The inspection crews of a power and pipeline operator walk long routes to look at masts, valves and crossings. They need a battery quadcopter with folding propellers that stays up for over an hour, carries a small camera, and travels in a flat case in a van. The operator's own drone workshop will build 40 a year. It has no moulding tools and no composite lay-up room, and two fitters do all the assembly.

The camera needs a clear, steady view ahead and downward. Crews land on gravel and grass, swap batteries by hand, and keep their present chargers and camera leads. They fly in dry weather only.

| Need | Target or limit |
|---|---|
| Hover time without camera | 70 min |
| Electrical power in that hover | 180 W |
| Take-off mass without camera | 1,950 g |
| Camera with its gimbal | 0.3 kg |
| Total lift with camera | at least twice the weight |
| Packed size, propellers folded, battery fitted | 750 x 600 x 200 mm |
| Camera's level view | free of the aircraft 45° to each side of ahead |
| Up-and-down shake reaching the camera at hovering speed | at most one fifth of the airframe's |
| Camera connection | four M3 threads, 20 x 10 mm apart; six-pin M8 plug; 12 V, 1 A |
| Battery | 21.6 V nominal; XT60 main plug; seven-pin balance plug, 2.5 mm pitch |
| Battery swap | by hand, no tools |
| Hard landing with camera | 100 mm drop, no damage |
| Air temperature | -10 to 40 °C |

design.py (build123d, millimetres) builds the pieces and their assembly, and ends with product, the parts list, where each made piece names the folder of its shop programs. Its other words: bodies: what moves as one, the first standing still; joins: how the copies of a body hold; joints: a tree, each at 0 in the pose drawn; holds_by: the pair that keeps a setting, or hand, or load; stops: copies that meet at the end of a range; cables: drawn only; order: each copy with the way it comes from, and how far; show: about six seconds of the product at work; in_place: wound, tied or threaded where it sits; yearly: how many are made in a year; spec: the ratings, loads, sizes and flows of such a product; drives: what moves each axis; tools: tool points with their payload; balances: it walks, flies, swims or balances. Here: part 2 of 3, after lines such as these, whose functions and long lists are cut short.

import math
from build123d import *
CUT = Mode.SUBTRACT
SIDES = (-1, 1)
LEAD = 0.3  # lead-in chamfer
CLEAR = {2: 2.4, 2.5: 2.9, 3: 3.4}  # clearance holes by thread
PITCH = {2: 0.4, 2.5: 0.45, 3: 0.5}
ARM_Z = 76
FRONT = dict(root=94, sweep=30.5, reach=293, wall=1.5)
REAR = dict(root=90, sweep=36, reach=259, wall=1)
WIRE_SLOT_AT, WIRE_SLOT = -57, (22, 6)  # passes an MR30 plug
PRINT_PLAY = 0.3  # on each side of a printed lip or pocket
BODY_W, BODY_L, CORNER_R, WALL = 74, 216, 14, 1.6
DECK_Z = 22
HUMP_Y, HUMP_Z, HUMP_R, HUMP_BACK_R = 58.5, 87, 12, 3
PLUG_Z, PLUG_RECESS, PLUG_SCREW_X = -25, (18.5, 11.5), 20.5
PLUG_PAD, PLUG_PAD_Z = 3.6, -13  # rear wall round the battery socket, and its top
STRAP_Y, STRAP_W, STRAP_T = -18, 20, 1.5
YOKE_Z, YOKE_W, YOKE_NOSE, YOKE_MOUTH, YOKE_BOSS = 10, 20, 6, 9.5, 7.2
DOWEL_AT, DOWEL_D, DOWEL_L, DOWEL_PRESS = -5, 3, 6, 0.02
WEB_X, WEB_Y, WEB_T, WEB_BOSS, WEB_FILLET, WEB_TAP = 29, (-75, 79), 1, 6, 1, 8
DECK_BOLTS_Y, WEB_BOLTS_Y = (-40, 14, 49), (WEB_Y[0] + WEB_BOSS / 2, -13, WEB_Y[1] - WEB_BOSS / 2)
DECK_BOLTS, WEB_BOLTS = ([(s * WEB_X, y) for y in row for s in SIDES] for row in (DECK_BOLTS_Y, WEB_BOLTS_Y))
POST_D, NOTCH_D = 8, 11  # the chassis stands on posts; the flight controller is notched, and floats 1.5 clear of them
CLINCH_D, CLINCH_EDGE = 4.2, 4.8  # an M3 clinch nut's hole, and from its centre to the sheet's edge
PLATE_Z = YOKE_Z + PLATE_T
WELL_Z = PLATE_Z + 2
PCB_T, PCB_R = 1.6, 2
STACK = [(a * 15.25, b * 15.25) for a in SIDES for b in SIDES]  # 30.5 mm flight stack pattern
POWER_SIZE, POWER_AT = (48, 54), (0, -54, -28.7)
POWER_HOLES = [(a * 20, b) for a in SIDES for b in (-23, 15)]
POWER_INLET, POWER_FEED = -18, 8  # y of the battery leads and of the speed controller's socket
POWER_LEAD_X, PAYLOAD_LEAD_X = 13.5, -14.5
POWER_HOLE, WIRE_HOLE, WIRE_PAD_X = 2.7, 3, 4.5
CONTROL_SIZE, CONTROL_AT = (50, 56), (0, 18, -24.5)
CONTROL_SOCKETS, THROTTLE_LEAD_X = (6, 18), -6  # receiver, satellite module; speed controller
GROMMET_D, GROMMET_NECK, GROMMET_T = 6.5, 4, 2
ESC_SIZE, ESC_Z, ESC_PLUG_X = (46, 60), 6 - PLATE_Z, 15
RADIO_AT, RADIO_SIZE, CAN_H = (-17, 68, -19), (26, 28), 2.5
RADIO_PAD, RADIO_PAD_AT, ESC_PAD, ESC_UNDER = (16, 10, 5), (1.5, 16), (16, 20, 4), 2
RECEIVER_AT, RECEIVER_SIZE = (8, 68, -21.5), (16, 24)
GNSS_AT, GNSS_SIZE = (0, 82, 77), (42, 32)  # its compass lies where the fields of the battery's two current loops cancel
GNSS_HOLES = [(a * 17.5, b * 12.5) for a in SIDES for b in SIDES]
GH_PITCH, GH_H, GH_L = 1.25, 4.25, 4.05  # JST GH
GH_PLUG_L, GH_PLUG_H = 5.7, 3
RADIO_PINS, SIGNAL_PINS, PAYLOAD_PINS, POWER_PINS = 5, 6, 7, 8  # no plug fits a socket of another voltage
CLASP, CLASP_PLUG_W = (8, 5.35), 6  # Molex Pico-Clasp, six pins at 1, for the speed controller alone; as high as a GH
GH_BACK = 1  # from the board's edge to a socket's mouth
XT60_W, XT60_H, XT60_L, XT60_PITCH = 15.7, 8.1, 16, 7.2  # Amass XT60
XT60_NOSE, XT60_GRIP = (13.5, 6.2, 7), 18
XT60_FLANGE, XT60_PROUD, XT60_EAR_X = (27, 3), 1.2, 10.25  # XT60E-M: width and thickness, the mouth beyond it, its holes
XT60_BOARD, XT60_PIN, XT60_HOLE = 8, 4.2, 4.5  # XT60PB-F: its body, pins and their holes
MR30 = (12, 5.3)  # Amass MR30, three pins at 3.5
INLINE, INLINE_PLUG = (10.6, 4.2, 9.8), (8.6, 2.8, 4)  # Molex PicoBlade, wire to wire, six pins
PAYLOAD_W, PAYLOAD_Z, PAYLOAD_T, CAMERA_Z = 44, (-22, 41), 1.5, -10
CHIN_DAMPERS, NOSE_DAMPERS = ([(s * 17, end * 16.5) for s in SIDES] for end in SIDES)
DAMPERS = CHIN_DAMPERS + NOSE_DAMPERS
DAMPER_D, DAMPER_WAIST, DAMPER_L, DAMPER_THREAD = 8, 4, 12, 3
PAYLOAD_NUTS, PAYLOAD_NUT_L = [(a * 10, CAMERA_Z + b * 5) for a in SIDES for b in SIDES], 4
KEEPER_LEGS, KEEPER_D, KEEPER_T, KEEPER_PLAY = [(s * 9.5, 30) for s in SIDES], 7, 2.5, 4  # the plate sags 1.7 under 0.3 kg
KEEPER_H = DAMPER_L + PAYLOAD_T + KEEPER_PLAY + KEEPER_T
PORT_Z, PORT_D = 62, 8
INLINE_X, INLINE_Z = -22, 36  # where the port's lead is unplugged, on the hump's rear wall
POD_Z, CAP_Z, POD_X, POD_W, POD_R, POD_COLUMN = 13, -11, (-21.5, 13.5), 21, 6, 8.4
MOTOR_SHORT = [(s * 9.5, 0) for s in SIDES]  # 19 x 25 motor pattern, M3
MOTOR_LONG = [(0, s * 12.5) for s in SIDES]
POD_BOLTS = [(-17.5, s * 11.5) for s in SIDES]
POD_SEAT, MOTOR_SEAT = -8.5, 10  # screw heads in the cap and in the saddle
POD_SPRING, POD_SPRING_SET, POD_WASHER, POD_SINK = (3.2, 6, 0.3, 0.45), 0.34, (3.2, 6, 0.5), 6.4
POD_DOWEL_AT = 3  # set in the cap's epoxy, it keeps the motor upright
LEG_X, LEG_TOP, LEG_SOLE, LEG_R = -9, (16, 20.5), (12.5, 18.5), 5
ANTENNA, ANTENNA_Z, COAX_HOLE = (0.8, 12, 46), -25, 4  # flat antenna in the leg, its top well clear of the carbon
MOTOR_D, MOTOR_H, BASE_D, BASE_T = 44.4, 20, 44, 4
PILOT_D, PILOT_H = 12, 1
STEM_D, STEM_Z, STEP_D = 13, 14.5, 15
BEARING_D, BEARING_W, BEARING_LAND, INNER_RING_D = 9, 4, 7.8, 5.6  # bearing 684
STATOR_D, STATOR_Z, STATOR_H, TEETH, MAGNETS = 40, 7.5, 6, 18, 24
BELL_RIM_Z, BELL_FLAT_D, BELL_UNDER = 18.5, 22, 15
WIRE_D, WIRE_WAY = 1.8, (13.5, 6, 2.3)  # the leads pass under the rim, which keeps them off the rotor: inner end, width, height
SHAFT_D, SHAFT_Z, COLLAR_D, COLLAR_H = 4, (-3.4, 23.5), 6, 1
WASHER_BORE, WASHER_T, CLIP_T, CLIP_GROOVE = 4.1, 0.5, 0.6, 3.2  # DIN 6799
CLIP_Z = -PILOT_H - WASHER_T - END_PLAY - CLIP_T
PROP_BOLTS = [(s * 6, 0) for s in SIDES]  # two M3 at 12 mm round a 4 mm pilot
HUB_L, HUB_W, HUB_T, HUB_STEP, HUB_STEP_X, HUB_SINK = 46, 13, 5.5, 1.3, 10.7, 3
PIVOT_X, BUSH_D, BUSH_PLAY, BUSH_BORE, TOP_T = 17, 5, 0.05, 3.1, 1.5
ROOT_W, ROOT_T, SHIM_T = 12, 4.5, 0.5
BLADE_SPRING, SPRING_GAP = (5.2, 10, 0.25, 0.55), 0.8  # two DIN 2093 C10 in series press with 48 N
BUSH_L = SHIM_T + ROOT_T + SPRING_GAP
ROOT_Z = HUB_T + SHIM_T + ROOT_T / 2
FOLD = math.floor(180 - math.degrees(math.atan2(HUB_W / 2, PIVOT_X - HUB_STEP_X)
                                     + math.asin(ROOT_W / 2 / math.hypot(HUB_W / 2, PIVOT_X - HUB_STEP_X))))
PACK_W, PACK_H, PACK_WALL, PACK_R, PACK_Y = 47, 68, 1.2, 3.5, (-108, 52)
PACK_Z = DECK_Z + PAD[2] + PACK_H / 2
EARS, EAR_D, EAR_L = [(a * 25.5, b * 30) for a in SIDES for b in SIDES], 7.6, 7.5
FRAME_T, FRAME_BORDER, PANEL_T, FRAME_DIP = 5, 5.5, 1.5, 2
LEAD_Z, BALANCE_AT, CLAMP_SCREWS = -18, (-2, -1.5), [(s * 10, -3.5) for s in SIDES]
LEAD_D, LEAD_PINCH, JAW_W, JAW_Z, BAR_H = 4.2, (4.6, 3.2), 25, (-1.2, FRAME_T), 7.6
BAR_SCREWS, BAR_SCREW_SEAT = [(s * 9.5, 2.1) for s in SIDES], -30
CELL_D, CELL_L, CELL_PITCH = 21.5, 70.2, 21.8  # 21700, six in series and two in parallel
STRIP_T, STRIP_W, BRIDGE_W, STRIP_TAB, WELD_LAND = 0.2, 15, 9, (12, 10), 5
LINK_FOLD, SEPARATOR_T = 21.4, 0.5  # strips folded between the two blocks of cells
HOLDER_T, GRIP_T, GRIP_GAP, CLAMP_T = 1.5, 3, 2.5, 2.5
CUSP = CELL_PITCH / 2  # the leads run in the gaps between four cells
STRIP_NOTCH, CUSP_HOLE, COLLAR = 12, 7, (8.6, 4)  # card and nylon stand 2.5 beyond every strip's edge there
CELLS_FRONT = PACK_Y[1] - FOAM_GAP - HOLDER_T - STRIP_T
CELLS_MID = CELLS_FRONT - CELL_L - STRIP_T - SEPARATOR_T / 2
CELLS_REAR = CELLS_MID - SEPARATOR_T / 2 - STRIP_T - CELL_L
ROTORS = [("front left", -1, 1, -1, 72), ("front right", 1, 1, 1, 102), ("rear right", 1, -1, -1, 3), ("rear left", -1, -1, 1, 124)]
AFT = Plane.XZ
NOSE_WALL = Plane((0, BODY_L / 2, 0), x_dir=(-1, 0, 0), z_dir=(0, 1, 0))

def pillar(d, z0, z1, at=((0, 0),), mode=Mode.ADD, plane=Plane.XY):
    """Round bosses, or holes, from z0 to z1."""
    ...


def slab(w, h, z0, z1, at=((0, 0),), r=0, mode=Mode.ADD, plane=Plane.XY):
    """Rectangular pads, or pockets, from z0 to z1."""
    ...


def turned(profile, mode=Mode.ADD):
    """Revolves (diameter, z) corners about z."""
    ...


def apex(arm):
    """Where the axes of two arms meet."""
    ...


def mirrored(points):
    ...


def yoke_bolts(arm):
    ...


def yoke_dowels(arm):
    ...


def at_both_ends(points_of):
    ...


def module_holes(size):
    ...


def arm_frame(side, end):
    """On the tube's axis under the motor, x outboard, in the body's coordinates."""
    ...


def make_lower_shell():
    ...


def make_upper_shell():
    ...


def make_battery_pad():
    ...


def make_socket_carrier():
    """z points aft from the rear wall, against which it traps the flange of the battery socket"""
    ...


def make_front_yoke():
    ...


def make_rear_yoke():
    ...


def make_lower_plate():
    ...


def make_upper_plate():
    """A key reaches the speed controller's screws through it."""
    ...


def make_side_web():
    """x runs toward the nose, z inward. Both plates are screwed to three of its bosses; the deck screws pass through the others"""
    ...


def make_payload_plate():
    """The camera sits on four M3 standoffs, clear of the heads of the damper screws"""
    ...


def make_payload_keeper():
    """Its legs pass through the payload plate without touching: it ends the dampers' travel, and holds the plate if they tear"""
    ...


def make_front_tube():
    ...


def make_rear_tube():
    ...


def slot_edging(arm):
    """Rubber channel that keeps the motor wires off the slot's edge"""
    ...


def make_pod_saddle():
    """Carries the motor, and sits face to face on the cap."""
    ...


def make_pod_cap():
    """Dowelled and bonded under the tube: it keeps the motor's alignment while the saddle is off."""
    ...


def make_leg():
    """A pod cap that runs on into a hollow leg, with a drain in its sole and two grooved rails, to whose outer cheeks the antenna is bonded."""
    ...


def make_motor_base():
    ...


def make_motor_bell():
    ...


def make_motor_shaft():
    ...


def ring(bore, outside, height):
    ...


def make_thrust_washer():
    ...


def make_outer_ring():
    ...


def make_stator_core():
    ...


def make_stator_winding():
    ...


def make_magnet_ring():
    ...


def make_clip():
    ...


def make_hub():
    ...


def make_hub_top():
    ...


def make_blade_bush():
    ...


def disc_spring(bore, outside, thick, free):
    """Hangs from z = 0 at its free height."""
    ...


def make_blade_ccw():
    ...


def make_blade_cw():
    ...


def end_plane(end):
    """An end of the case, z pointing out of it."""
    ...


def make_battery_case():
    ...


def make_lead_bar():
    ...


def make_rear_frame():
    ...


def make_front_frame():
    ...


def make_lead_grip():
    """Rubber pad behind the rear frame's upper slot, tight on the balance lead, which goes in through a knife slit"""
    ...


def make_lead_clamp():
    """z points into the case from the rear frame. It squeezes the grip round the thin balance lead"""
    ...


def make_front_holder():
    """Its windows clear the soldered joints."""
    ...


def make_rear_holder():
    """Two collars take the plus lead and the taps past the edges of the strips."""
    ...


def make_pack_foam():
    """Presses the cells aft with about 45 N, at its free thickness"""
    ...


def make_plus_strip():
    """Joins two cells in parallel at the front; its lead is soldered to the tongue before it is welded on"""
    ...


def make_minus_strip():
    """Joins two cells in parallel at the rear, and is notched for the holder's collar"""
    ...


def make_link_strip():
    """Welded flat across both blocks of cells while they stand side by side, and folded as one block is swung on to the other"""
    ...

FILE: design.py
def make_separator():
    """Self-adhesive fibre card in the folds of the link strips, between the two blocks"""
    with BuildPart() as part:
        slab(2 * LINK_FOLD, 2 * CELL_PITCH + CELL_D, 0, SEPARATOR_T, r=3)
        pillar(CUSP_HOLE, 0, SEPARATOR_T, [(0, s * CUSP) for s in SIDES], CUT)
    return part.part


def make_bridge_strip():
    """Joins two pairs of cells in series"""
    with BuildPart() as part:
        slab(CELL_PITCH + BRIDGE_W, CELL_PITCH + BRIDGE_W, 0, STRIP_T, r=2)
        slab(CELL_PITCH - BRIDGE_W, CELL_PITCH - BRIDGE_W, 0, STRIP_T, r=2, mode=CUT)
    return part.part


def make_cell():
    half = CELL_L / 2
    with BuildPart() as part:
        turned([(0, -half), (CELL_D - 1, -half), (CELL_D, 0.5 - half), (CELL_D, half - 1), (CELL_D - 1, half - 0.5), (10, half - 0.5), (9, half), (0, half)])
    return part.part


def make_strap():
    """Runs round the battery and under the deck; its hook end lies over the top and down the left side."""
    x, low, high = PACK_W / 2, DECK_Z - WALL, PACK_Z + PACK_H / 2
    with BuildPart() as part:
        with BuildSketch(AFT):
            with Locations((0, (low + high) / 2)):
                RectangleRounded(2 * (x + STRAP_T), high - low + 2 * STRAP_T, STRAP_T + 0.2)
            Polygon((x - 4, high + 1), (x - 4, high + 2 * STRAP_T), (1 - x, high + 2 * STRAP_T), (-x - 2 * STRAP_T, high - 1),
                    (-x - 7.5, 39), (-x - 5.5, 38.8), (-x - 1, high - 10), (-x - 1, high - 1), (0, high), align=None)
            with Locations((0, (low + high) / 2)):
                Rectangle(2 * x, high - low, mode=CUT)
        extrude(amount=STRAP_W / 2, both=True)
    return part.part


# ---------------------------------------------------------------- boards and plugs

def bare_board(size, holes):
    with BuildPart() as part:
        slab(*size, 0, PCB_T, r=PCB_R)
        for d, places in holes:
            pillar(d, 0, PCB_T, places, CUT)
    return part.part


def make_power_board():
    return bare_board(POWER_SIZE, [(POWER_HOLE, POWER_HOLES), (WIRE_HOLE, mirrored([(WIRE_PAD_X, POWER_INLET)])),
                                   (XT60_HOLE, mirrored([(XT60_PITCH / 2, POWER_FEED)]))])


def post_notches():
    """The middle posts of the chassis, from the middle of the flight controller."""
    return mirrored([(WEB_X, DECK_BOLTS_Y[1] - CONTROL_AT[1])])


def make_flight_controller():
    return bare_board(CONTROL_SIZE, [(GROMMET_NECK, STACK), (NOTCH_D, post_notches())])


def gap_pad(width, length, thick):
    with BuildPart() as part:
        slab(width, length, 0, thick)
    return part.part


def latched_socket(width, length, plug_width):
    """Its mouth is at the origin and faces +y."""
    with BuildPart() as part:
        slab(width, length, 0, GH_H, [(0, -length / 2)])
        slab(plug_width, GH_PLUG_H, 0, 3, [(0, GH_H / 2)], mode=CUT, plane=AFT)
        slab(3, 1, 0, 3, [(0, GH_H - 0.5)], mode=CUT, plane=AFT)
    return part.part


def latched_plug(width):
    with BuildPart() as part:
        slab(width, GH_PLUG_H, 3 - GH_PLUG_L, 3, [(0, GH_H / 2)], plane=AFT)
        slab(2.8, 1, -2, 2.5, [(0, GH_H - 0.5)], plane=AFT)  # latch and key
    return part.part


def gh_socket(pins=SIGNAL_PINS):
    return latched_socket(pins * GH_PITCH + 3.25, GH_L, (pins + 1) * GH_PITCH)


def gh_plug(pins=SIGNAL_PINS):
    return latched_plug((pins + 1) * GH_PITCH)


def make_throttle_socket():
    return latched_socket(*CLASP, CLASP_PLUG_W)


def make_inline_socket():
    """Its mouth is at the origin and faces down."""
    with BuildPart() as part:
        slab(INLINE[0], INLINE[1], 0, INLINE[2])
        slab(INLINE_PLUG[0], INLINE_PLUG[1], 0, INLINE_PLUG[2] - 1, mode=CUT)
    return part.part


def make_inline_plug():
    with BuildPart() as part:
        slab(INLINE_PLUG[0], INLINE_PLUG[1], -1, INLINE_PLUG[2] - 1)
        slab(INLINE[0], INLINE_PLUG[1], -1, 0)
    return part.part


def make_speed_controller():
    with BuildPart() as part:
        add(bare_board(ESC_SIZE, [(3.2, STACK)]))
        slab(23, 34, -ESC_UNDER, PCB_T + 3, r=2)
        slab(42, 22, -ESC_UNDER, PCB_T + 3, r=2)
        slab(1.2, 20, PCB_T + 3, PCB_T + 6, [(k * 4, 0) for k in range(-4, 5)])  # heat spreader
        for end in SIDES:
            mouth = Plane((0, end * ESC_SIZE[1] / 2, PCB_T + MR30[1] / 2), x_dir=(1, 0, 0), z_dir=(0, end, 0))
            slab(*MR30, -10, 0, mirrored([(ESC_PLUG_X, 0)]), plane=mouth)
            slab(MR30[0] - 1.6, MR30[1] - 1.5, -6, 0, mirrored([(ESC_PLUG_X, 0)]), 1, CUT, mouth)
        with Locations((0, ESC_SIZE[1] / 2, PCB_T)):
            add(make_throttle_socket())
    return part.part


def make_phase_plug():
    with BuildPart() as part:
        slab(MR30[0] - 1.6, MR30[1] - 1.5, -6, 0, r=1)
        slab(*MR30, 0, 9, r=1.5)
    return part.part


def radio_module(size, pins):
    """Its socket is at the origin and faces aft."""
    with BuildPart() as part:
        slab(*size, 0, PCB_T, [(0, size[1] / 2)], 1.5)
        pillar(CLEAR[2], 0, PCB_T, module_holes(size), CUT)
        slab(size[0] - 4, size[1] - 17, PCB_T, PCB_T + CAN_H, [(0, size[1] / 2 + 2)])  # shield can
        pillar(2, PCB_T, PCB_T + 2.5, [(0, 7.5)])  # antenna socket
        with Locations(Pos(0, 0, PCB_T) * Rot(0, 0, 180)):
            add(gh_socket(pins))
    return part.part


GNSS_SOCKET = Pos(6, 2, 0) * Rot(180, 0, 0)


def make_satellite_module():
    with BuildPart() as part:
        add(bare_board(GNSS_SIZE, [(CLEAR[2.5], GNSS_HOLES)]))
        slab(25, 25, PCB_T, PCB_T + 4, r=2.5)  # 25 mm ceramic patch
        slab(12, 16, -2.4, 0, [(-7.5, 0)])
        with Locations(GNSS_SOCKET):
            add(gh_socket())
    return part.part


def make_antenna():
    with BuildPart() as part:
        slab(ANTENNA[0], ANTENNA[1], -ANTENNA[2], 0)
    return part.part


def xt60_section(w, h):
    with BuildSketch() as sketch:
        Rectangle(w, h)
        chamfer(sketch.vertices().group_by(Axis.X)[0], h / 4)
    return sketch.sketch


def xt60_shroud():
    """The half with the pins; its mouth is at z = 0 and faces +z."""
    with BuildPart() as part:
        extrude(xt60_section(XT60_W, XT60_H), amount=-XT60_L)
        extrude(xt60_section(*XT60_NOSE[:2]), amount=-XT60_NOSE[2], mode=CUT)
    return part.part


def make_battery_socket():
    with BuildPart() as part:
        slab(XT60_FLANGE[0], XT60_H, -XT60_PROUD - XT60_FLANGE[1], -XT60_PROUD, r=3)
        pillar(2.7, -XT60_L, 0, mirrored([(XT60_EAR_X, 0)]), CUT)
        extrude(xt60_section(*XT60_NOSE[:2]), amount=-XT60_NOSE[2], mode=CUT)
        add(xt60_shroud())
        pillar(XT60_PIN, -XT60_L - 4, -XT60_L, mirrored([(XT60_PITCH / 2, 0)]))
    return part.part


def make_battery_plug():
    with BuildPart() as part:
        extrude(xt60_section(XT60_W, XT60_H), amount=XT60_GRIP)
        slab(10, 1, 4, 11, [(0, s * XT60_H / 2) for s in SIDES], mode=CUT)  # finger grips
        extrude(xt60_section(*XT60_NOSE[:2]), amount=-XT60_NOSE[2])
    return part.part


def make_feed_socket():
    """Stands on z = 0, its pins through the power board."""
    with BuildPart() as part:
        extrude(xt60_section(XT60_W, XT60_H), amount=XT60_BOARD)
        extrude(xt60_section(*XT60_NOSE[:2]), amount=XT60_BOARD + XT60_NOSE[2])
        pillar(XT60_PIN, -PCB_T - 1.5, 0, mirrored([(XT60_PITCH / 2, 0)]))
    return part.part


def make_balance_plug():
    """JST XH, seven pins at 2.5."""
    with BuildPart() as part:
        slab(18.3, 4.1, 0, 7.7)
        slab(19.8, 4.8, 0, 1)
        slab(1, 0.7, 1, 7, mirrored([(7.5, 2.4)]))
    return part.part


def make_cable_tie():
    """Bundles the battery's leads."""
    with BuildPart() as part:
        slab(14.6, 11, -1.25, 1.25, r=4.5)
        slab(4, 4.4, -2, 2, [(-8.3, 0)], 0.6)
        slab(12.6, 9, -2, 2, r=3.5, mode=CUT)
    return part.part


def make_payload_port():
    with BuildPart() as part:
        turned([(0, -11), (5, -11), (5, -7), (PORT_D, -7), (PORT_D, 0), (11, 0), (11, 2), (PORT_D, 2), (PORT_D, 7), (6, 7), (6, 3), (0, 3)])
    return part.part


def make_grommet():
    with BuildPart() as part:
        add(ring(3, GROMMET_D, PCB_T + 2 * GROMMET_T))
        turned([(GROMMET_NECK, GROMMET_T), (GROMMET_D, GROMMET_T), (GROMMET_D, GROMMET_T + PCB_T), (GROMMET_NECK, GROMMET_T + PCB_T)], CUT)
    return part.part


# ---------------------------------------------------------------- standard parts

def screw(d, length, button=True):
    """ISO 7380, or ISO 4762."""
    head, high, key = {(3, True): (5.7, 1.65, 2), (2.5, True): (4.7, 1.4, 1.5), (2, False): (3.8, 2, 1.5)}[d, button]
    crown = [(head, 0.15 * high), (0.91 * head, 0.4 * high), (0.45 * head, high)] if button else [(head, 0.9 * high), (0.92 * head, high)]
    with BuildPart() as part:
        turned([(0, -length), (0.76 * d, -length), (d, 0.12 * d - length), (d, 0), (head, 0), *crown, (0, high)])
        with BuildSketch(Plane.XY.offset(high)):
            RegularPolygon(key / 2, 6, major_radius=False)
        extrude(amount=-0.6 * high, mode=CUT)
    return part.part


def heat_insert(d, length):
    with BuildPart() as part:
        turned([(d, -length), (d + 1, -length), (d + 1, 0), (d, 0)])
    return part.part


def make_clinch_nut():
    with BuildPart() as part:
        turned([(3, -0.9), (CLINCH_D, -0.9), (CLINCH_D, 0), (6.3, 0), (6.3, 1.5), (3, 1.5)])
    return part.part


def make_dowel():
    with BuildPart() as part:
        pillar(DOWEL_D, 0, DOWEL_L)
        chamfer(part.edges().filter_by(GeomType.CIRCLE), LEAD)
    return part.part


def make_port_nut():
    with BuildPart() as part:
        with BuildSketch():
            RegularPolygon(5.5, 6, major_radius=False)
            Circle(PORT_D / 2, mode=CUT)
        extrude(amount=2)
    return part.part


def make_damper():
    """Waisted silicone between a studded disc and a tapped cap."""
    low, high = 1, DAMPER_L - DAMPER_THREAD - 0.5
    with BuildPart() as part:
        pillar(DAMPER_D, 0, DAMPER_L)
        with BuildSketch(Plane.XZ):
            with BuildLine():
                ThreePointArc((DAMPER_D / 2, low), (DAMPER_WAIST / 2, (low + high) / 2), (DAMPER_D / 2, high))
                Polyline((DAMPER_D / 2, high), (DAMPER_D, high), (DAMPER_D, low), (DAMPER_D / 2, low))
            make_face()
        revolve(axis=Axis.Z, mode=CUT)
        pillar(3, -6, 0)
        pillar(3, DAMPER_L - DAMPER_THREAD, DAMPER_L, mode=CUT)
    return part.part


# ---------------------------------------------------------------- places

BODY = Pos(0, 0, ARM_Z)
FLIP = Rot(180, 0, 0)
ARMS = [BODY * arm_frame(side, end) for _, side, end, _, _ in ROTORS]
MOTORS = [arm * Pos(0, 0, POD_Z) for arm in ARMS]
BELLS = [Pos(m.position) * Rot(0, 0, rotor[4]) for m, rotor in zip(MOTORS, ROTORS)]
HUBS = [bell * Pos(0, 0, MOTOR_H) for bell in BELLS]
PIVOTS = [hub * Rot(0, 0, turn) * Pos(PIVOT_X, 0) for hub in HUBS for turn in (0, 180)]
SENSES = [rotor[3] for rotor in ROTORS for _ in SIDES]
YOKES = [BODY * Pos(0, FRONT["root"]), BODY * Pos(0, -REAR["root"]) * Rot(0, 0, 180)]
WEBS = [BODY * Plane((s * (WEB_X + WEB_BOSS / 2), 0, 0), x_dir=(0, 1, 0), z_dir=(-s, 0, 0)).location for s in SIDES]
POWER, CONTROL, ESC = BODY * Pos(POWER_AT), BODY * Pos(CONTROL_AT), BODY * Pos(0, 0, ESC_Z)
RADIO, RECEIVER, GNSS = BODY * Pos(RADIO_AT), BODY * Pos(RECEIVER_AT), BODY * Pos(GNSS_AT)
REAR_WALL = BODY * Pos(0, PLUG_PAD - BODY_L / 2, PLUG_Z) * AFT.location
INLET, FEED = REAR_WALL * Pos(0, 0, XT60_PROUD), POWER * Pos(0, POWER_FEED, PCB_T)
NOSE = BODY * NOSE_WALL.location
PORT = NOSE * Pos(0, PORT_Z)
INLINE_AT = BODY * Pos(INLINE_X, HUMP_Y + WALL + INLINE[1] / 2, INLINE_Z)
PACK = BODY * Pos(0, 0, PACK_Z)
PACK_ENDS = [PACK * end_plane(end).location for end in SIDES]
LEAD_CLAMP, LEAD_BAR = PACK_ENDS[0] * Rot(0, 180, 0), PACK_ENDS[0] * AFT.offset(-LEAD_Z).location
BALANCE_PLUG = BODY * Pos(12, -138, -2) * Rot(0, 0, 20) * Rot(-20, 0, 0) * Rot(0, 125, 0) * Rot(0, 0, 90)
TIE = BODY * Pos(0, -140.5, 15) * Rot(-18, 0, 0)
POWER_SOCKETS = [POWER * Pos(POWER_LEAD_X, POWER_SIZE[1] / 2 - GH_BACK, PCB_T),
                 CONTROL * Pos(POWER_LEAD_X, GH_BACK - CONTROL_SIZE[1] / 2, PCB_T) * Rot(0, 0, 180)]
PAYLOAD_SOCKET = CONTROL * Pos(PAYLOAD_LEAD_X, GH_BACK - CONTROL_SIZE[1] / 2, PCB_T) * Rot(0, 0, 180)
BOARD_SOCKETS = [CONTROL * Pos(x, CONTROL_SIZE[1] / 2 - GH_BACK, PCB_T) for x in CONTROL_SOCKETS]
SOCKETS = BOARD_SOCKETS + [RECEIVER * Pos(0, 0, PCB_T) * Rot(0, 0, 180), GNSS * GNSS_SOCKET]
RADIO_SOCKETS = [CONTROL * Pos(RADIO_AT[0], CONTROL_SIZE[1] / 2 - GH_BACK, PCB_T), RADIO * Pos(0, 0, PCB_T) * Rot(0, 0, 180)]
THROTTLE_SOCKETS = [CONTROL * Pos(THROTTLE_LEAD_X, CONTROL_SIZE[1] / 2 - GH_BACK, PCB_T), ESC * Pos(0, ESC_SIZE[1] / 2, PCB_T)]
PHASE_PLUGS = [ESC * Pos(side * ESC_PLUG_X, end * ESC_SIZE[1] / 2, PCB_T + MR30[1] / 2) * Rot(-90 * end, 0, 0) for _, side, end, _, _ in ROTORS]
RADIO_SCREWS = [at * Pos(*p) for at, size in ((RADIO, RADIO_SIZE), (RECEIVER, RECEIVER_SIZE)) for p in module_holes(size)]


def in_pack(y, z, facing, turn=0):
    """A flat piece across the battery at y; its z points aft (facing -1) or forward."""
    return PACK * Pos(0, y, z) * AFT.location * Rot(0, 90 + 90 * facing, 0) * Rot(0, 0, turn)


# The current runs forward through the bottom row of cells, aft through the middle row, forward through the top row, and aft in the plus lead
# under that row. The small upper loop turns against the large lower one and lies nearer the compass, where the two cancel
CELLS = [in_pack(y, row * CELL_PITCH, 1 if row else -1) * Pos(s * CELL_PITCH / 2, 0)
         for y in (CELLS_REAR + CELL_L / 2, CELLS_FRONT - CELL_L / 2) for row in (-1, 0, 1) for s in SIDES]
BRIDGE_STRIPS = [in_pack(CELLS_REAR, CUSP, -1), in_pack(CELLS_FRONT, -CUSP, 1)]
LINK_STRIPS = [in_pack(CELLS_MID, row * CELL_PITCH, -1) for row in (-1, 0, 1)]


def spread(piece, places, points=((0, 0),), z=0, turn=Location()):
    """Copies of a piece at each point of each place."""
    return [place * Pos(x, y, z) * turn * piece for place in places for x, y in points]


if __name__ == "__main__":
    m3_6, m3_8, m3_10, m3_25 = (screw(3, length) for length in (6, 8, 10, 25))
    m25_6, m2_6 = screw(2.5, 6), screw(2, 6, False)
    insert_3, insert_25, insert_2 = heat_insert(3, 6), heat_insert(2.5, 4), heat_insert(2, 4)
    pod_spring, pod_washer = disc_spring(*POD_SPRING), ring(*POD_WASHER)
    pairs = [arm * Pos(0, 0, POD_SEAT + POD_SPRING_SET) for arm in ARMS]
    bearings = [motor * Pos(0, 0, z) for motor in MOTORS for z in (-PILOT_H, STEM_Z - BEARING_W)]
    assembly = Compound(children=[
        BODY * make_lower_shell(),  # Lower shell-1
        BODY * make_upper_shell(),  # Upper shell-1
        *spread(insert_3, [BODY], DECK_BOLTS, -PLATE_Z),  # Chassis insert
        *spread(make_side_web(), WEBS),  # Side web
        *spread(m3_6, [BODY, BODY * Rot(0, 180, 0)], WEB_BOLTS, PLATE_Z),  # Web screw
        *spread(screw(3, 30), [BODY], DECK_BOLTS, WELL_Z),  # Deck screw
        BODY * Pos(0, 0, -PLATE_Z) * make_lower_plate(),  # Lower plate-1
        BODY * Pos(0, 0, YOKE_Z) * make_upper_plate(),  # Upper plate-1
        *spread(make_front_yoke(), [YOKES[0], YOKES[0] * Rot(0, 180, 0)]),  # Front yoke
        *spread(make_rear_yoke(), [YOKES[1], YOKES[1] * Rot(0, 180, 0)]),  # Rear yoke
        *spread(make_dowel(), [BODY], at_both_ends(yoke_dowels), -YOKE_Z - 2),  # Dowel
        *spread(make_clinch_nut(), [BODY], at_both_ends(yoke_bolts), -PLATE_Z, FLIP),  # Clinch nut
        *spread(m3_25, [BODY], at_both_ends(yoke_bolts), PLATE_Z),  # Yoke screw
        *spread(make_front_tube(), ARMS[:2]),  # Front tube
        *spread(make_rear_tube(), ARMS[2:]),  # Rear tube
        *spread(slot_edging(FRONT), ARMS[:2], [(WIRE_SLOT_AT, 0)]),  # Wide slot edging
        *spread(slot_edging(REAR), ARMS[2:], [(WIRE_SLOT_AT, 0)]),  # Slot edging
        *spread(make_pod_saddle(), ARMS),  # Pod saddle
        *spread(make_leg(), ARMS[:2]),  # Leg
        *spread(make_pod_cap(), ARMS[2:]),  # Pod cap
        *spread(make_antenna(), ARMS[:2], [(LEG_X + PRINT_PLAY, 0)], ANTENNA_Z),  # Antenna
        *spread(make_dowel(), ARMS, [(POD_DOWEL_AT, 0)], CAP_Z),  # Pod dowel
        *spread(pod_washer, ARMS, MOTOR_LONG + POD_BOLTS, POD_SEAT + 2 * POD_SPRING_SET),  # Cap washer
        *spread(pod_spring, pairs, MOTOR_LONG + POD_BOLTS, POD_SPRING[3]),  # Inner cap spring
        *spread(pod_spring, pairs, MOTOR_LONG + POD_BOLTS, -POD_SPRING[3], FLIP),  # Outer cap spring
        *spread(pod_washer, ARMS, MOTOR_SHORT, MOTOR_SEAT + POD_SPRING_SET),  # Saddle washer
        *spread(pod_spring, ARMS, MOTOR_SHORT, MOTOR_SEAT + POD_SPRING_SET - POD_SPRING[3], FLIP),  # Saddle spring
        *spread(insert_3, ARMS, POD_BOLTS, 0, FLIP),  # Pod insert
        *spread(screw(3, 16), ARMS, POD_BOLTS, POD_SEAT, FLIP),  # Pod screw
        *spread(m3_25, ARMS, MOTOR_LONG, POD_SEAT, FLIP),  # Long motor screw
        *spread(m3_8, ARMS, MOTOR_SHORT, MOTOR_SEAT, FLIP),  # Short motor screw
        *spread(make_motor_base(), MOTORS),  # Motor base
        *spread(make_stator_core(), MOTORS),  # Stator core
        *spread(make_stator_winding(), MOTORS),  # Stator winding
        *spread(make_outer_ring(), bearings),  # Bearing outer ring
        *spread(ring(SHAFT_D, INNER_RING_D, BEARING_W), bearings),  # Bearing inner ring
        *spread(make_motor_bell(), BELLS),  # Motor bell

        *spread(make_magnet_ring(), BELLS),  # Magnet ring
        *spread(make_motor_shaft(), BELLS),  # Motor shaft
        *spread(make_thrust_washer(), BELLS, z=-PILOT_H - WASHER_T),  # Thrust washer
        *spread(make_clip(), MOTORS, z=CLIP_Z),  # Shaft clip
        *spread(make_hub(), HUBS),  # Hub
        *spread(m3_8, HUBS, PROP_BOLTS, HUB_T + HUB_STEP - HUB_SINK),  # Hub screw
        *spread(make_hub_top(), HUBS, z=HUB_T + BUSH_L),  # Hub top
        *spread(make_blade_bush(), PIVOTS, z=HUB_T),  # Blade bush
        *spread(ring(5.3, 10, SHIM_T), PIVOTS, z=HUB_T),  # Blade washer
        *spread(disc_spring(*BLADE_SPRING), [p * Pos(0, 0, HUB_T + BUSH_L - SPRING_GAP / 2) * turn for p in PIVOTS for turn in (Location(), FLIP)]),  # Disc spring
        *spread(screw(3, 12), PIVOTS, z=HUB_T + BUSH_L + TOP_T),  # Pivot screw
        *spread(make_blade_cw(), [p for p, s in zip(PIVOTS, SENSES) if s < 0], z=ROOT_Z),  # Blade CW
        *spread(make_blade_ccw(), [p for p, s in zip(PIVOTS, SENSES) if s > 0], z=ROOT_Z),  # Blade CCW
        REAR_WALL * make_socket_carrier(),  # Socket carrier-1
        INLET * make_battery_socket(),  # Battery socket-1
        INLET * make_battery_plug(),  # Battery plug-1
        *spread(insert_2, [REAR_WALL], mirrored([(PLUG_SCREW_X, 0)])),  # Carrier insert
        *spread(m2_6, [REAR_WALL], mirrored([(PLUG_SCREW_X, 0)]), PLUG_PAD - 2),  # Carrier screw
        POWER * make_power_board(),  # Power board-1
        *spread(insert_25, [POWER], POWER_HOLES),  # Power board insert
        *spread(m25_6, [POWER], POWER_HOLES, PCB_T),  # Power board screw
        FEED * make_feed_socket(),  # Feed socket-1
        FEED * Pos(0, 0, XT60_BOARD) * FLIP * xt60_shroud(),  # Feed plug-1
        CONTROL * make_flight_controller(),  # Flight controller-1
        *spread(heat_insert(3, 4), [CONTROL], STACK, -GROMMET_T),  # Controller insert
        *spread(make_grommet(), [CONTROL], STACK, -GROMMET_T),  # Grommet
        *spread(m3_10, [CONTROL], STACK, PCB_T + GROMMET_T),  # Controller screw
        ESC * make_speed_controller(),  # Speed controller-1
        ESC * Pos(0, 0, -ESC_UNDER) * FLIP * gap_pad(*ESC_PAD),  # Speed controller pad-1
        *spread(ring(3, CLINCH_D, ESC_Z + PLATE_Z), [BODY], STACK, -PLATE_Z),  # Standoff
        *spread(m3_6, [ESC], STACK, PCB_T),  # Speed controller screw
        *spread(make_phase_plug(), PHASE_PLUGS),  # Phase plug
        *spread(gh_socket(), BOARD_SOCKETS),  # Signal socket
        *spread(gh_plug(), SOCKETS),  # Signal plug
        RADIO_SOCKETS[0] * gh_socket(RADIO_PINS),  # Radio socket-1
        *spread(gh_plug(RADIO_PINS), RADIO_SOCKETS),  # Radio plug
        THROTTLE_SOCKETS[0] * make_throttle_socket(),  # Throttle socket-1
        *spread(latched_plug(CLASP_PLUG_W), THROTTLE_SOCKETS),  # Throttle plug
        *spread(gh_socket(POWER_PINS), POWER_SOCKETS),  # Power socket
        *spread(gh_plug(POWER_PINS), POWER_SOCKETS),  # Power plug
        PAYLOAD_SOCKET * gh_socket(PAYLOAD_PINS),  # Payload socket-1
        PAYLOAD_SOCKET * gh_plug(PAYLOAD_PINS),  # Payload plug-1
        INLINE_AT * make_inline_socket(),  # Inline socket-1
        INLINE_AT * make_inline_plug(),  # Inline plug-1
        RADIO * radio_module(RADIO_SIZE, RADIO_PINS),  # Telemetry radio-1
        RADIO * Pos(*RADIO_PAD_AT, PCB_T + CAN_H) * gap_pad(*RADIO_PAD),  # Radio pad-1
        RECEIVER * radio_module(RECEIVER_SIZE, SIGNAL_PINS),  # Command receiver-1
        *spread(insert_2, RADIO_SCREWS),  # Radio insert
        *spread(screw(2, 5, False), RADIO_SCREWS, z=PCB_T),  # Radio screw
        GNSS * make_satellite_module(),  # Satellite module-1
        *spread(insert_25, [GNSS], GNSS_HOLES, PCB_T, FLIP),  # Satellite insert
        *spread(m25_6, [GNSS], GNSS_HOLES, 0, FLIP),  # Satellite screw
        *spread(insert_3, [NOSE], CHIN_DAMPERS),  # Chin insert
        *spread(insert_3, [NOSE], NOSE_DAMPERS + KEEPER_LEGS),  # Nose insert
        *spread(make_damper(), [NOSE], DAMPERS),  # Damper
        NOSE * Pos(0, 0, DAMPER_L) * make_payload_plate(),  # Payload plate-1
        *spread(ring(3, CLINCH_D, PAYLOAD_NUT_L), [NOSE], PAYLOAD_NUTS, DAMPER_L),  # Payload nut
        *spread(screw(3, 4), [NOSE], DAMPERS, DAMPER_L + PAYLOAD_T),  # Payload screw
        NOSE * make_payload_keeper(),  # Payload keeper-1
        *spread(m3_25, [NOSE], KEEPER_LEGS, KEEPER_H),  # Keeper screw
        PORT * make_payload_port(),  # Payload port-1
        PORT * Pos(0, 0, -WALL) * FLIP * make_port_nut(),  # Port nut-1
        BODY * Pos(0, sum(PACK_Y) / 2, DECK_Z) * make_battery_pad(),  # Battery pad-1
        PACK * make_battery_case(),  # Battery case-1
        PACK_ENDS[0] * make_rear_frame(),  # Rear frame-1
        PACK_ENDS[1] * make_front_frame(),  # Front frame-1
        *spread(insert_25, PACK_ENDS, EARS),  # Case insert
        *spread(screw(2.5, 10), PACK_ENDS[:1], EARS, FRAME_T),  # Rear frame screw
        *spread(screw(2.5, 8), PACK_ENDS[1:], EARS, FRAME_T - 1),  # Front frame screw
        *spread(make_cell(), CELLS),  # Cell
        *spread(ring(11, CELL_D, 0.3), CELLS, z=CELL_L / 2 - 0.5),  # Cell insulator
        in_pack(CELLS_REAR, -CELL_PITCH, -1) * make_minus_strip(),  # Minus strip-1
        in_pack(CELLS_FRONT, CELL_PITCH, 1, 180) * make_plus_strip(),  # Plus strip-1
        *spread(make_bridge_strip(), BRIDGE_STRIPS),  # Bridge strip
        *spread(make_link_strip(), LINK_STRIPS),  # Link strip
        in_pack(CELLS_MID + SEPARATOR_T / 2, 0, -1) * make_separator(),  # Separator-1
        in_pack(CELLS_REAR - STRIP_T, 0, 1) * make_rear_holder(),  # Rear holder-1
        in_pack(CELLS_FRONT + STRIP_T, 0, -1) * make_front_holder(),  # Front holder-1
        in_pack(PACK_Y[1], 0, -1) * make_pack_foam(),  # Pack foam-1
        PACK_ENDS[0] * Pos(0, 0, -GRIP_T) * make_lead_grip(),  # Lead grip-1
        LEAD_CLAMP * make_lead_clamp(),  # Lead clamp-1
        *spread(insert_2, [LEAD_CLAMP], CLAMP_SCREWS, GRIP_GAP + CLAMP_T),  # Lead clamp insert
        *spread(m2_6, PACK_ENDS[:1], CLAMP_SCREWS, PANEL_T),  # Lead clamp screw
        PACK_ENDS[0] * make_lead_bar(),  # Lead bar-1
        *spread(insert_2, [LEAD_BAR], BAR_SCREWS),  # Lead bar insert
        *spread(screw(2, 16, False), [LEAD_BAR], BAR_SCREWS, LEAD_Z - BAR_SCREW_SEAT),  # Lead bar screw
        BODY * Pos(0, STRAP_Y) * make_strap(),  # Strap-1
        BALANCE_PLUG * make_balance_plug(),  # Balance plug-1
        TIE * make_cable_tie(),  # Cable tie-1
    ])


# ---------------------------------------------------------------- product

def point(place, *p):
    return [round(v, 2) for v in (place * Pos(*p)).position]


def way(place, *d):
    return [round(v, 3) for v in ((place * Pos(*d)).position - place.position).normalized()]


def stop(place, p, d):
    return ["frame", point(place, *p), way(place, *d)]


def cable(d, colour, *stops):
    return {"d": d, "finish": colour + " rubber", "through": list(stops)}


def at_plug(socket, leaving):
    return stop(socket, (0, GH_PLUG_L - 3, GH_H / 2), (0, leaving, 0))


def signal_lead(*stops):
    return [cable(1.1, colour, *[[body, [round(x + lane * GH_PITCH, 2), y, z], heading] for body, (x, y, z), heading in stops])
            for lane, colour in ((-1, "#c8281e"), (0, "white"), (1, "black"))]


def out_of_yoke(k, across, z, x):
    """From inside the root of arm k round to the mouth of its yoke."""
    _, side, end, _, _ = ROTORS[k]
    arm = FRONT if end > 0 else REAR
    return [stop(ARMS[k], (-arm["reach"] - 15, across, z), (-1, 0, 0)),
            stop(BODY, (side * x, end * (arm["root"] + apex(arm) - 8), z), (0, -end, 0))]


def phase_wire(k, lane):
    """The three lie side by side under the motor's rim, and bundled from there on."""
    _, side, end, _, _ = ROTORS[k]
    v, z, flat = -lane * side * end, -0.6 if lane else 1.1, POD_Z + WIRE_WAY[2] / 2
    return cable(WIRE_D, "black",
                 *[stop(ARMS[k], (x, v * (WIRE_D + 0.1), flat), (-1, 0, 0)) for x in (-15.8, -BASE_D / 2 - 1)], *wire_arch(k, v, z),
                 stop(ARMS[k], (WIRE_SLOT_AT - 28, v, z), (-1, 0, 0)),
                 *out_of_yoke(k, v, z, 3.2 + lane), stop(PHASE_PLUGS[k], (side * lane * 3.5, 0, 9), (0, 0, -1)))


def wire_arch(k, across=0, z=0):
    return [stop(ARMS[k], (-29, across, 14.4 + z), (-1, 0, 0)), stop(ARMS[k], (WIRE_SLOT_AT, across, 7.3 + z), (-1, 0, -0.5))]


def coax(k, module):
    """Its loop lets the lower shell drop far enough to unplug it."""
    side = ROTORS[k][1]
    return cable(1.1, "grey", stop(ARMS[k], (LEG_X, 0, ANTENNA_Z), UP), stop(ARMS[k], (LEG_X, 0, -8.3), UP),
                 stop(ARMS[k], (LEG_X - 5, 0, -3.3), (-1, 0, 0)),
                 *out_of_yoke(k, 0, -3.3, 3.2), stop(BODY, (side * 7, 54, -4.5), BACK), stop(BODY, (side * 8, 48, -9.5), DOWN),
                 stop(BODY, (side * 8.5, 54, -14.5), FORWARD), stop(module, (0, 3.5, 6.6), FORWARD), stop(module, (0, 7.5, PCB_T + 2.6), (0, 1, -1.5)))


def main_leads(side, colour, *from_strip):
    """From an end strip to the battery plug, from its socket to the power board, and from the feed plug to the speed controller."""
    x, top = side * XT60_PITCH / 2, XT60_BOARD + XT60_L
    return [cable(LEAD_D, colour, *from_strip, stop(PACK, (x, PACK_Y[0] - 0.5, LEAD_Z), BACK), stop(PACK, (x, -116, LEAD_Z), BACK),
                  stop(TIE, (x * 0.9, -1.5, 0), DOWN), stop(BODY, (x, -146, -3), DOWN), stop(INLET, (x, 0, XT60_GRIP), DOWN)),
            cable(LEAD_D, colour, stop(INLET, (x, 0, -XT60_L - 4), DOWN), stop(POWER, (side * WIRE_PAD_X, POWER_INLET, PCB_T + 2.1), FORWARD)),
            cable(3.6, colour, stop(FEED, (x, 0, top), UP), stop(FEED, (x, 11, top + 11), FORWARD), stop(ESC, (x, POWER_AT[1] + POWER_FEED + 22, PCB_T), DOWN))]


def tap(y, start, lane=None):
    """From a strip at y, aft between the cells, to where the balance lead enters its clamp."""
    run = [stop(PACK, (lane[0], at, lane[1]), BACK) for at in (y - 25, CELLS_REAR - 1) if lane]
    return cable(1, "white", stop(PACK, (start[0], y, start[1]), BACK), *run,
                 stop(PACK, (BALANCE_AT[0], PACK_Y[0] + GRIP_GAP + CLAMP_T, BALANCE_AT[1]), BACK))


def each(name, first, last=None):
    """Copies first to last, or 1 to first."""
    return [f"{name}-{k}" for k in (range(first, last + 1) if last else range(1, first + 1))]


def of_arm(name, k, count=1):
    return each(name, k * count + 1, (k + 1) * count)


def put(copies, direction=(0, 0, 1), travel=30):
    return {"put": [copies] if isinstance(copies, str) else copies, "from": list(direction), "travel": travel}


def first(copy):
    return {"put": [copy]}


def made(folder, material, finish):
    return {"folder": folder, "material": material, "finish": finish}


def bought(name, finish=None, material=None, grams=None, **more):
    return {k: v for k, v in dict(bought=name, finish=finish, material=material, grams=grams, **more).items() if v is not None}


def thread(male, d, z0, z1, at=(0, 0), pitch=None):
    return {"male": male, "d": d, "pitch": pitch or PITCH[d], "from": [*at, z0], "to": [*at, z1]}


def motor_part(finish, material, grams):
    return bought(MOTOR, finish, material, grams)


def tapped(entry, places, z0, z1):
    return {**entry, "threads": [thread(False, 3, z0, z1, p) for p in places]}


def black_screw(name):
    return bought(name, "blackened steel")


UP, DOWN, FORWARD, BACK = (0, 0, 1), (0, 0, -1), (0, 1, 0), (0, -1, 0)
GREY, BLACK, ANODISED = "#77797d plastic", "#1e1e21 plastic", "#1a1a1c anodised"
ALUMINIUM, NICKEL = "aluminium 6061-T6", "nickel silver"
NAMES = [rotor[0] for rotor in ROTORS]
TUBES = each("Front tube", 2) + each("Rear tube", 2)
CAPS = each("Leg", 2) + each("Pod cap", 2)
BLADES = [f"Blade {'CCW' if s > 0 else 'CW'}-{SENSES[:k + 1].count(s)}" for k, s in enumerate(SENSES)]
FOLDS = [f"{name} blade {k}" for name in NAMES for k in (1, 2)]
MOTOR = "brushless outrunner motor 4006, balanced, 300 rpm/V, 25.2 V 10 A"
STATOR_PARTS = {"Motor base": 1, "Stator core": 1, "Stator winding": 1, "Bearing outer ring": 2}
ROTOR_PARTS = {"Motor bell": 1, "Magnet ring": 1, "Motor shaft": 1, "Thrust washer": 1, "Shaft clip": 1, "Bearing inner ring": 2}
HUB_PARTS = {"Hub": 1, "Hub screw": 2, "Hub top": 1, "Blade bush": 2, "Blade washer": 2, "Disc spring": 4, "Pivot screw": 2}
CARBON = "roll-wrapped carbon tube 16 x {}, twill over high-modulus plies at 0 and 45 degrees, 180 GPa, cut and drilled to order"
EDGINGS = each("Wide slot edging", 2) + each("Slot edging", 2)
INSERT_HOMES = [("Chassis insert", 6, ["Lower shell-1"]), ("Power board insert", 4, ["Lower shell-1"]), ("Controller insert", 4, ["Lower shell-1"]),
                ("Radio insert", 4, ["Lower shell-1"]), ("Satellite insert", 4, ["Upper shell-1"]), ("Nose insert", 4, ["Upper shell-1"]),
                ("Carrier insert", 2, ["Socket carrier-1"]), ("Case insert", 8, ["Battery case-1"]), ("Pod insert", 2, each("Pod saddle", 4)),
                ("Chin insert", 2, ["Lower shell-1"]), ("Lead clamp insert", 2, ["Lead clamp-1"]), ("Lead bar insert", 2, ["Lead bar-1"])]
CONTROL_PORTS = each("Signal socket", 2) + ["Radio socket-1", "Throttle socket-1", "Power socket-2", "Payload socket-1"]
PLUG_HOMES = each("Signal socket", 2) + ["Command receiver-1", "Satellite module-1"]
WELDS = {"Minus strip-1": (1, 2), "Plus strip-1": (11, 12), "Bridge strip-1": (3, 4, 5, 6), "Bridge strip-2": (7, 8, 9, 10),
         **{f"Link strip-{k + 1}": (2 * k + 1, 2 * k + 2, 2 * k + 7, 2 * k + 8) for k in range(3)}}


def parts_of(k, counts):
    return [c for name, count in counts.items() for c in of_arm(name, k, count)]


def arm_steps(k):
    """The cap is bonded to its tube on a level jig; the motor is screwed to its saddle, and the saddle to the cap."""
    one, two = lambda name: of_arm(name, k), lambda name: of_arm(name, k, 2)
    antenna = [put(f"Antenna-{k + 1}", UP, 80)] * (k < 2)
    return [{"group": f"tube {k + 1}", "steps": [first(CAPS[k]), put(one("Pod dowel"), DOWN, 80), *antenna, put(TUBES[k]), put(EDGINGS[k])]},
            {"group": f"arm {k + 1}", "steps": [
                first(*one("Pod saddle")), put(two("Pod insert"), DOWN), put(parts_of(k, STATOR_PARTS | ROTOR_PARTS)),
                *[put(two(name), DOWN) for name in ("Saddle washer", "Saddle spring", "Short motor screw")], put(f"@tube {k + 1}", DOWN),
                *[put(of_arm(name, k, 4), DOWN, 80) for name in ("Cap washer", "Inner cap spring", "Outer cap spring")],
                put(two("Pod screw") + two("Long motor screw"), DOWN, 80)]}]


def block_steps(name, k, *strips):
    """Six cells, with the strips welded on their ends while these lie open."""
    cells, rings = of_arm("Cell", k, 6), of_arm("Cell insulator", k, 6)
    return {"group": name, "steps": [first(cells[0]), *[put(cell, FORWARD, 80) for cell in cells[1:]],
                                     put(rings[:2] + rings[4:], FORWARD), put(rings[2:4], BACK), *strips]}


def propeller_steps(k):
    one, two = lambda name: of_arm(name, k), lambda name: of_arm(name, k, 2)
    springs = of_arm("Disc spring", k, 4)
    return [put(one("Hub")), put(two("Hub screw")), put(two("Blade bush")), put(two("Blade washer")), put(BLADES[2 * k:2 * k + 2]),
            put(springs[::2]), put(springs[1::2]), put(one("Hub top")), put(two("Pivot screw"))]


product = {
    "name": "Long-endurance quadcopter with folding propellers",
    "yearly": 40,
    "pieces": {
        "Lower shell": made("lower_shell", "PA12", GREY),
        "Upper shell": made("upper_shell", "PA12", GREY),
        "Socket carrier": made("socket_carrier", "PA12", BLACK),
        "Lower plate": made("lower_plate", ALUMINIUM, ANODISED),
        "Upper plate": made("upper_plate", ALUMINIUM, ANODISED),
        "Payload plate": made("payload_plate", ALUMINIUM, ANODISED),
        "Payload keeper": made("payload_keeper", "PA12", BLACK),
        "Side web": made("side_web", ALUMINIUM, ANODISED),
        "Front yoke": made("front_yoke", ALUMINIUM, "aluminium"),
        "Rear yoke": made("rear_yoke", ALUMINIUM, "aluminium"),
        "Pod saddle": made("pod_saddle", "PA12", BLACK),
        "Pod cap": made("pod_cap", "PA12", BLACK),
        "Leg": made("leg", "PA12", BLACK),
        "Hub": tapped(made("hub", ALUMINIUM, ANODISED), mirrored([(PIVOT_X, 0)]), HUB_T, 0),
        "Hub top": made("hub_top", ALUMINIUM, ANODISED),
        "Blade bush": made("blade_bush", "brass C360", "brass"),
        "Battery case": made("battery_case", "PA12", "#26262a plastic"),
        "Rear frame": made("rear_frame", "PA12", "#343437 plastic"),
        "Front frame": made("front_frame", "PA12", "#343437 plastic"),
        "Rear holder": made("rear_holder", "PA12", BLACK),
        "Front holder": made("front_holder", "PA12", BLACK),
        "Lead bar": made("lead_bar", "PA12", BLACK),
        "Lead clamp": made("lead_clamp", "PA12", BLACK),
        "Plus strip": made("plus_strip", NICKEL, "nickel"),
        "Minus strip": made("minus_strip", NICKEL, "nickel"),
        "Bridge strip": made("bridge_strip", NICKEL, "nickel"),
        "Link strip": made("link_strip", NICKEL, "nickel"),
        "Separator": made("separator", "card", "#4f7d6a plastic"),
        "Pack foam": made("pack_foam", "foam", "black rubber"),
        "Lead grip": made("lead_grip", "rubber CR", "black rubber"),
        "Battery pad": made("battery_pad", "rubber CR", "black rubber"),
        "Power board": made("power_board", "FR4", "green"),
        "Flight controller": made("flight_controller", "FR4", "green"),
        "Front tube": bought(CARBON.format(13), "#1b1b1d plastic", "carbon fibre", 34),
        "Rear tube": bought(CARBON.format(14), "#1b1b1d plastic", "carbon fibre", 21),
        "Blade CW": bought("folding propeller blade 17 x 6 inch, clockwise, carbon-filled nylon, in matched pairs", "#131314 plastic", "PA6-GF30", 12),
        "Blade CCW": bought("folding propeller blade 17 x 6 inch, anticlockwise, carbon-filled nylon, in matched pairs", "#131314 plastic", "PA6-GF30", 12),
        # The motor comes assembled, on two 684 bearings
        "Motor base": tapped(motor_part(ANODISED, ALUMINIUM, 11), MOTOR_SHORT + MOTOR_LONG, 0, BASE_T),
        "Motor bell": tapped(motor_part(ANODISED, ALUMINIUM, 9), PROP_BOLTS, MOTOR_H, BELL_UNDER),
        "Stator core": motor_part("#3d5c48 paint", "electrical steel M270-35A", 23),
        "Stator winding": motor_part("copper", "copper", 13),
        "Magnet ring": motor_part("#1a1a1c paint", "mild steel S235", 14),
        "Motor shaft": motor_part("stainless steel", "stainless steel 420", 2.7),
        "Bearing outer ring": motor_part("steel", "bearing steel 100Cr6", 0.7),
        "Bearing inner ring": motor_part("steel", "bearing steel 100Cr6", 0.3),
        "Thrust washer": motor_part("brass", "brass", 0.05),
        "Shaft clip": motor_part("blackened steel", "spring steel", 0.1),
        "Blade washer": bought("PTFE washer 5.3 x 10 x 0.5", BLACK, "PTFE", 0.06),
        "Disc spring": bought("disc spring DIN 2093 C10, 10 x 5.2 x 0.25, 58 N", "blackened steel", "spring steel", 0.1, flexible=True),
        **{name: bought("disc spring 6 x 3.2 x 0.3, 120 N", "blackened steel", "spring steel", 0.05, flexible=True)
           for name in ("Inner cap spring", "Outer cap spring", "Saddle spring")},
        **{name: bought("small washer ISO 7092, 3.2 x 6 x 0.5", "blackened steel", "steel", 0.08) for name in ("Cap washer", "Saddle washer")},
        "Radio pad": bought("soft thermal gap pad 16 x 10 x 5, 5 W/mK", "#8fa3b8 rubber", "silicone", 2.4),
        "Speed controller pad": bought("soft thermal gap pad 16 x 20 x 4, 5 W/mK", "#8fa3b8 rubber", "silicone", 3.8),
        "Cell": bought("lithium-ion cell 21700, 3.6 V 5 Ah 25 A", "#3f8f6b plastic", "steel", 70),
        "Cell insulator": bought("self-adhesive insulating ring for 21700, 0.3 thick", "#4f7d6a plastic", "card", 0.08),
        "Strap": bought("hook-and-loop strap 20 x 330", "#e6e4dc plastic", "fabric", 6),
        "Speed controller": bought("4-in-1 brushless speed controller 25.2 V 4 x 20 A with current limit and heat spreader", "#202226 plastic", "FR4", 28),
        "Telemetry radio": bought("telemetry and video radio module 5.8 GHz 5 V 2 W", "#24467a plastic", "FR4", 9),
        "Command receiver": bought("command receiver and remote identification module 2.4 GHz 5 V 0.3 W", "#24467a plastic", "FR4", 3),
        "Satellite module": bought("GNSS module with 25 mm patch and a compass at its middle, 5 V 0.2 W", "#b9967c plastic", "FR4", 16),
        "Antenna": bought("flat dual-band dipole antenna 46 x 12, 2.4 and 5.8 GHz", "#1d5c34 plastic", "FR4", 0.9),
        "Battery socket": bought("XT60E-M flanged socket, 60 A", "#e0a010 plastic", "PA6", 4),
        "Battery plug": bought("XT60 plug with sheath, 60 A", "#e0a010 plastic", "PA6", 4.5),
        "Feed socket": bought("XT60PB-F socket for boards, 60 A", "#e0a010 plastic", "PA6", 3.3),
        "Feed plug": bought("XT60 plug, 60 A", "#e0a010 plastic", "PA6", 3.5),
        "Balance plug": bought("JST XH plug, 7 pins", "white plastic", "PA6", 0.6),
        "Cable tie": bought("cable tie 2.5 x 100", BLACK, "PA6", 0.15),
        "Phase plug": bought("MR30 plug, 3 pins, 15 A", "#e0a010 plastic", "PA6", 1.5),
        **{f"{name} {half}": bought(f"JST GH {half}, {pins} pins", colour, "PA6", grams)
           for name, pins in (("Radio", RADIO_PINS), ("Signal", SIGNAL_PINS), ("Payload", PAYLOAD_PINS), ("Power", POWER_PINS))
           for half, colour, grams in (("socket", "#e8e2d0 plastic", 0.3), ("plug", "white plastic", 0.15))},
        "Throttle socket": bought("Molex Pico-Clasp socket, 6 pins", "#e8e2d0 plastic", "PA6", 0.3),
        "Throttle plug": bought("Molex Pico-Clasp plug, 6 pins", "white plastic", "PA6", 0.15),
        "Inline socket": bought("Molex PicoBlade wire-to-wire socket, 6 pins", "#e8e2d0 plastic", "PA6", 0.3),
        "Inline plug": bought("Molex PicoBlade plug, 6 pins", "white plastic", "PA6", 0.1),
        "Payload port": bought("M8 panel socket with leads, 6 pins, 1.5 A", "nickel", "brass", 4, threads=[thread(True, PORT_D, 0, -7, pitch=0.5)]),
        "Port nut": bought("panel nut M8 x 0.5", "nickel", "brass", 1, threads=[thread(False, PORT_D, 0, 2, pitch=0.5)]),
        "Grommet": bought("flight stack grommet M3", "#b02a22 rubber", "silicone", 0.15),
        "Damper": bought("waisted bobbin mount 8 x 12, silicone 25 Shore A, 2 N/mm along and 0.45 across, M3 male and female",
                         "black rubber", "silicone", 1.3,
                         threads=[thread(True, 3, 0, -6), thread(False, 3, DAMPER_L, DAMPER_L - DAMPER_THREAD)]),
        "Slot edging": bought("rubber edge channel for 1 mm sheet, cut to 50 mm", "black rubber", "rubber", 0.1),
        "Wide slot edging": bought("rubber edge channel for 1.5 mm sheet, cut to 50 mm", "black rubber", "rubber", 0.1),
        **{name: bought("ISO2338 3x6") for name in ("Dowel", "Pod dowel")},
        "Clinch nut": bought("CLINCH M3"),
        "Payload nut": bought("STANDOFF M3x4"),
        "Standoff": bought("STANDOFF M3x6"),
        **{name: bought("INSERT M3x6") for name in ("Chassis insert", "Pod insert", "Nose insert", "Chin insert")},
        **{name: bought("INSERT M2.5x4") for name in ("Power board insert", "Satellite insert", "Case insert")},
        **{name: bought("INSERT M2x4") for name in ("Carrier insert", "Radio insert", "Lead clamp insert", "Lead bar insert")},
        "Controller insert": bought("INSERT M3x4"),
        "Payload screw": black_screw("ISO7380 M3x4"),
        **{name: black_screw("ISO7380 M3x6") for name in ("Speed controller screw", "Web screw")},
        **{name: black_screw("ISO7380 M3x8") for name in ("Short motor screw", "Hub screw")},
        **{name: black_screw("ISO7380 M3x25") for name in ("Yoke screw", "Long motor screw", "Keeper screw")},
        **{name: black_screw("ISO7380 M2.5x6") for name in ("Power board screw", "Satellite screw")},
        "Deck screw": black_screw("ISO7380 M3x30"),
        "Controller screw": black_screw("ISO7380 M3x10"),
        "Pivot screw": black_screw("ISO7380 M3x12"),
        "Pod screw": black_screw("ISO7380 M3x16"),
        "Carrier screw": black_screw("ISO4762 M2x6"),
        "Lead bar screw": black_screw("ISO4762 M2x16"),
        "Radio screw": black_screw("ISO4762 M2x5"),
        "Lead clamp screw": bought("ISO4762 M2x6", "stainless steel"),
        "Rear frame screw": bought("ISO7380 M2.5x10", "stainless steel"),
        "Front frame screw": bought("ISO7380 M2.5x8", "stainless steel"),
    },
    "bodies": {
        "frame": ["Lower shell-1"],
        **{f"{name} rotor": parts_of(k, ROTOR_PARTS | HUB_PARTS) for k, name in enumerate(NAMES)},
        **{fold: [blade] for fold, blade in zip(FOLDS, BLADES)},
    },
    # Each tube is squeezed between the screwed halves of its yoke, and keyed by a dowel
    # Every screw in a motor, hub, yoke, web or pod takes medium thread-locker, which no join names
    "joins": [
        # The knurled inserts are melted in
        *[[insert, home, "press"] for name, count, homes in INSERT_HOMES for k, home in enumerate(homes) for insert in of_arm(name, k, count)],
        # Self-clinching nuts and standoffs: the sheet flows into their undercuts
        *[[c, "Lower plate-1", "press"] for c in each("Clinch nut", 12) + each("Standoff", 4)],
        *[[nut, "Payload plate-1", "press"] for nut in each("Payload nut", 4)],
        *[[edging, tube, "snap"] for edging, tube in zip(EDGINGS, TUBES)],
        *[[dowel, f"{'Front' if k < 2 else 'Rear'} yoke-1", "press"] for k, dowel in enumerate(each("Dowel", 4))],
        *[[dowel, cap, "glue"] for dowel, cap in zip(each("Pod dowel", 4), CAPS)],
        *[[cap, tube, "glue"] for cap, tube in zip(CAPS, TUBES)],
        *[[antenna, leg, "glue"] for antenna, leg in zip(each("Antenna", 2), CAPS)],
        *[[socket, "Flight controller-1", "solder"] for socket in CONTROL_PORTS],
        *[[socket, "Power board-1", "solder"] for socket in ("Power socket-1", "Feed socket-1")],
        ["Inline socket-1", "Upper shell-1", "glue"],
        # Plugs hold by their sprung contacts, the small ones by a latch too
        *[[f"{name} plug-{k}", f"{name} socket-{k}", "press"]
          for name, k in (("Battery", 1), ("Feed", 1), ("Radio", 1), ("Throttle", 1), ("Power", 1), ("Power", 2), ("Payload", 1), ("Inline", 1))],
        *[[plug, home, "press"] for plug, home in zip(each("Signal plug", 4), PLUG_HOMES)],
        ["Radio plug-2", "Telemetry radio-1", "press"],
        *[[plug, "Speed controller-1", "press"] for plug in each("Phase plug", 4) + ["Throttle plug-2"]],
        *[[f"Cell insulator-{k}", f"Cell-{k}", "glue"] for k in range(1, 13)],
        # Beads of neutral silicone also bond each block's cells along their flanks
        *[[strip, f"Cell-{k}", "weld"] for strip, cells in WELDS.items() for k in cells],
        ["Radio pad-1", "Telemetry radio-1", "glue"],
        ["Speed controller pad-1", "Speed controller-1", "glue"],
        ["Separator-1", "Link strip-2", "glue"],
        ["Battery pad-1", "Upper shell-1", "glue"],
        ["Pack foam-1", "Front frame-1", "glue"],
        ["Lead grip-1", "Rear frame-1", "glue"],
        # The strap closes on itself by hook and loop
        ["Strap-1", "Battery case-1", "tie"],
        ["Strap-1", "Upper shell-1", "tie"],
    ],
    "joints": [
        *[{"name": f"{name} rotor", "type": "hinge", "on": "frame", "moves": f"{name} rotor", "at": point(motor, 0, 0, STATOR_Z), "axis": UP}
          for name, motor in zip(NAMES, MOTORS)],
        *[{"name": fold, "type": "hinge", "on": f"{NAMES[k // 2]} rotor", "moves": fold, "at": point(PIVOTS[k], 0, 0, ROOT_Z), "axis": UP,
           "range": [-FOLD, FOLD], "holds_by": [f"Disc spring-{2 * k + 1}", BLADES[k]]} for k, fold in enumerate(FOLDS)],
    ],
    "stops": [{"joint": fold, "at": s * FOLD, "between": [BLADES[k], f"Hub-{k // 2 + 1}"]} for k, fold in enumerate(FOLDS) for s in SIDES],
    # 300 rpm/V gives 0.032 N m an ampere: 7 A rated, 10 A peak; 4,800 rpm under load lifts 15 N a rotor
    "drives": [{"joint": f"{name} rotor", "by": [f"Stator core-{k + 1}", f"Magnet ring-{k + 1}"], "rated": 0.22, "peak": 0.32, "speed": 28800,
                "brake": False} for k, name in enumerate(NAMES)],
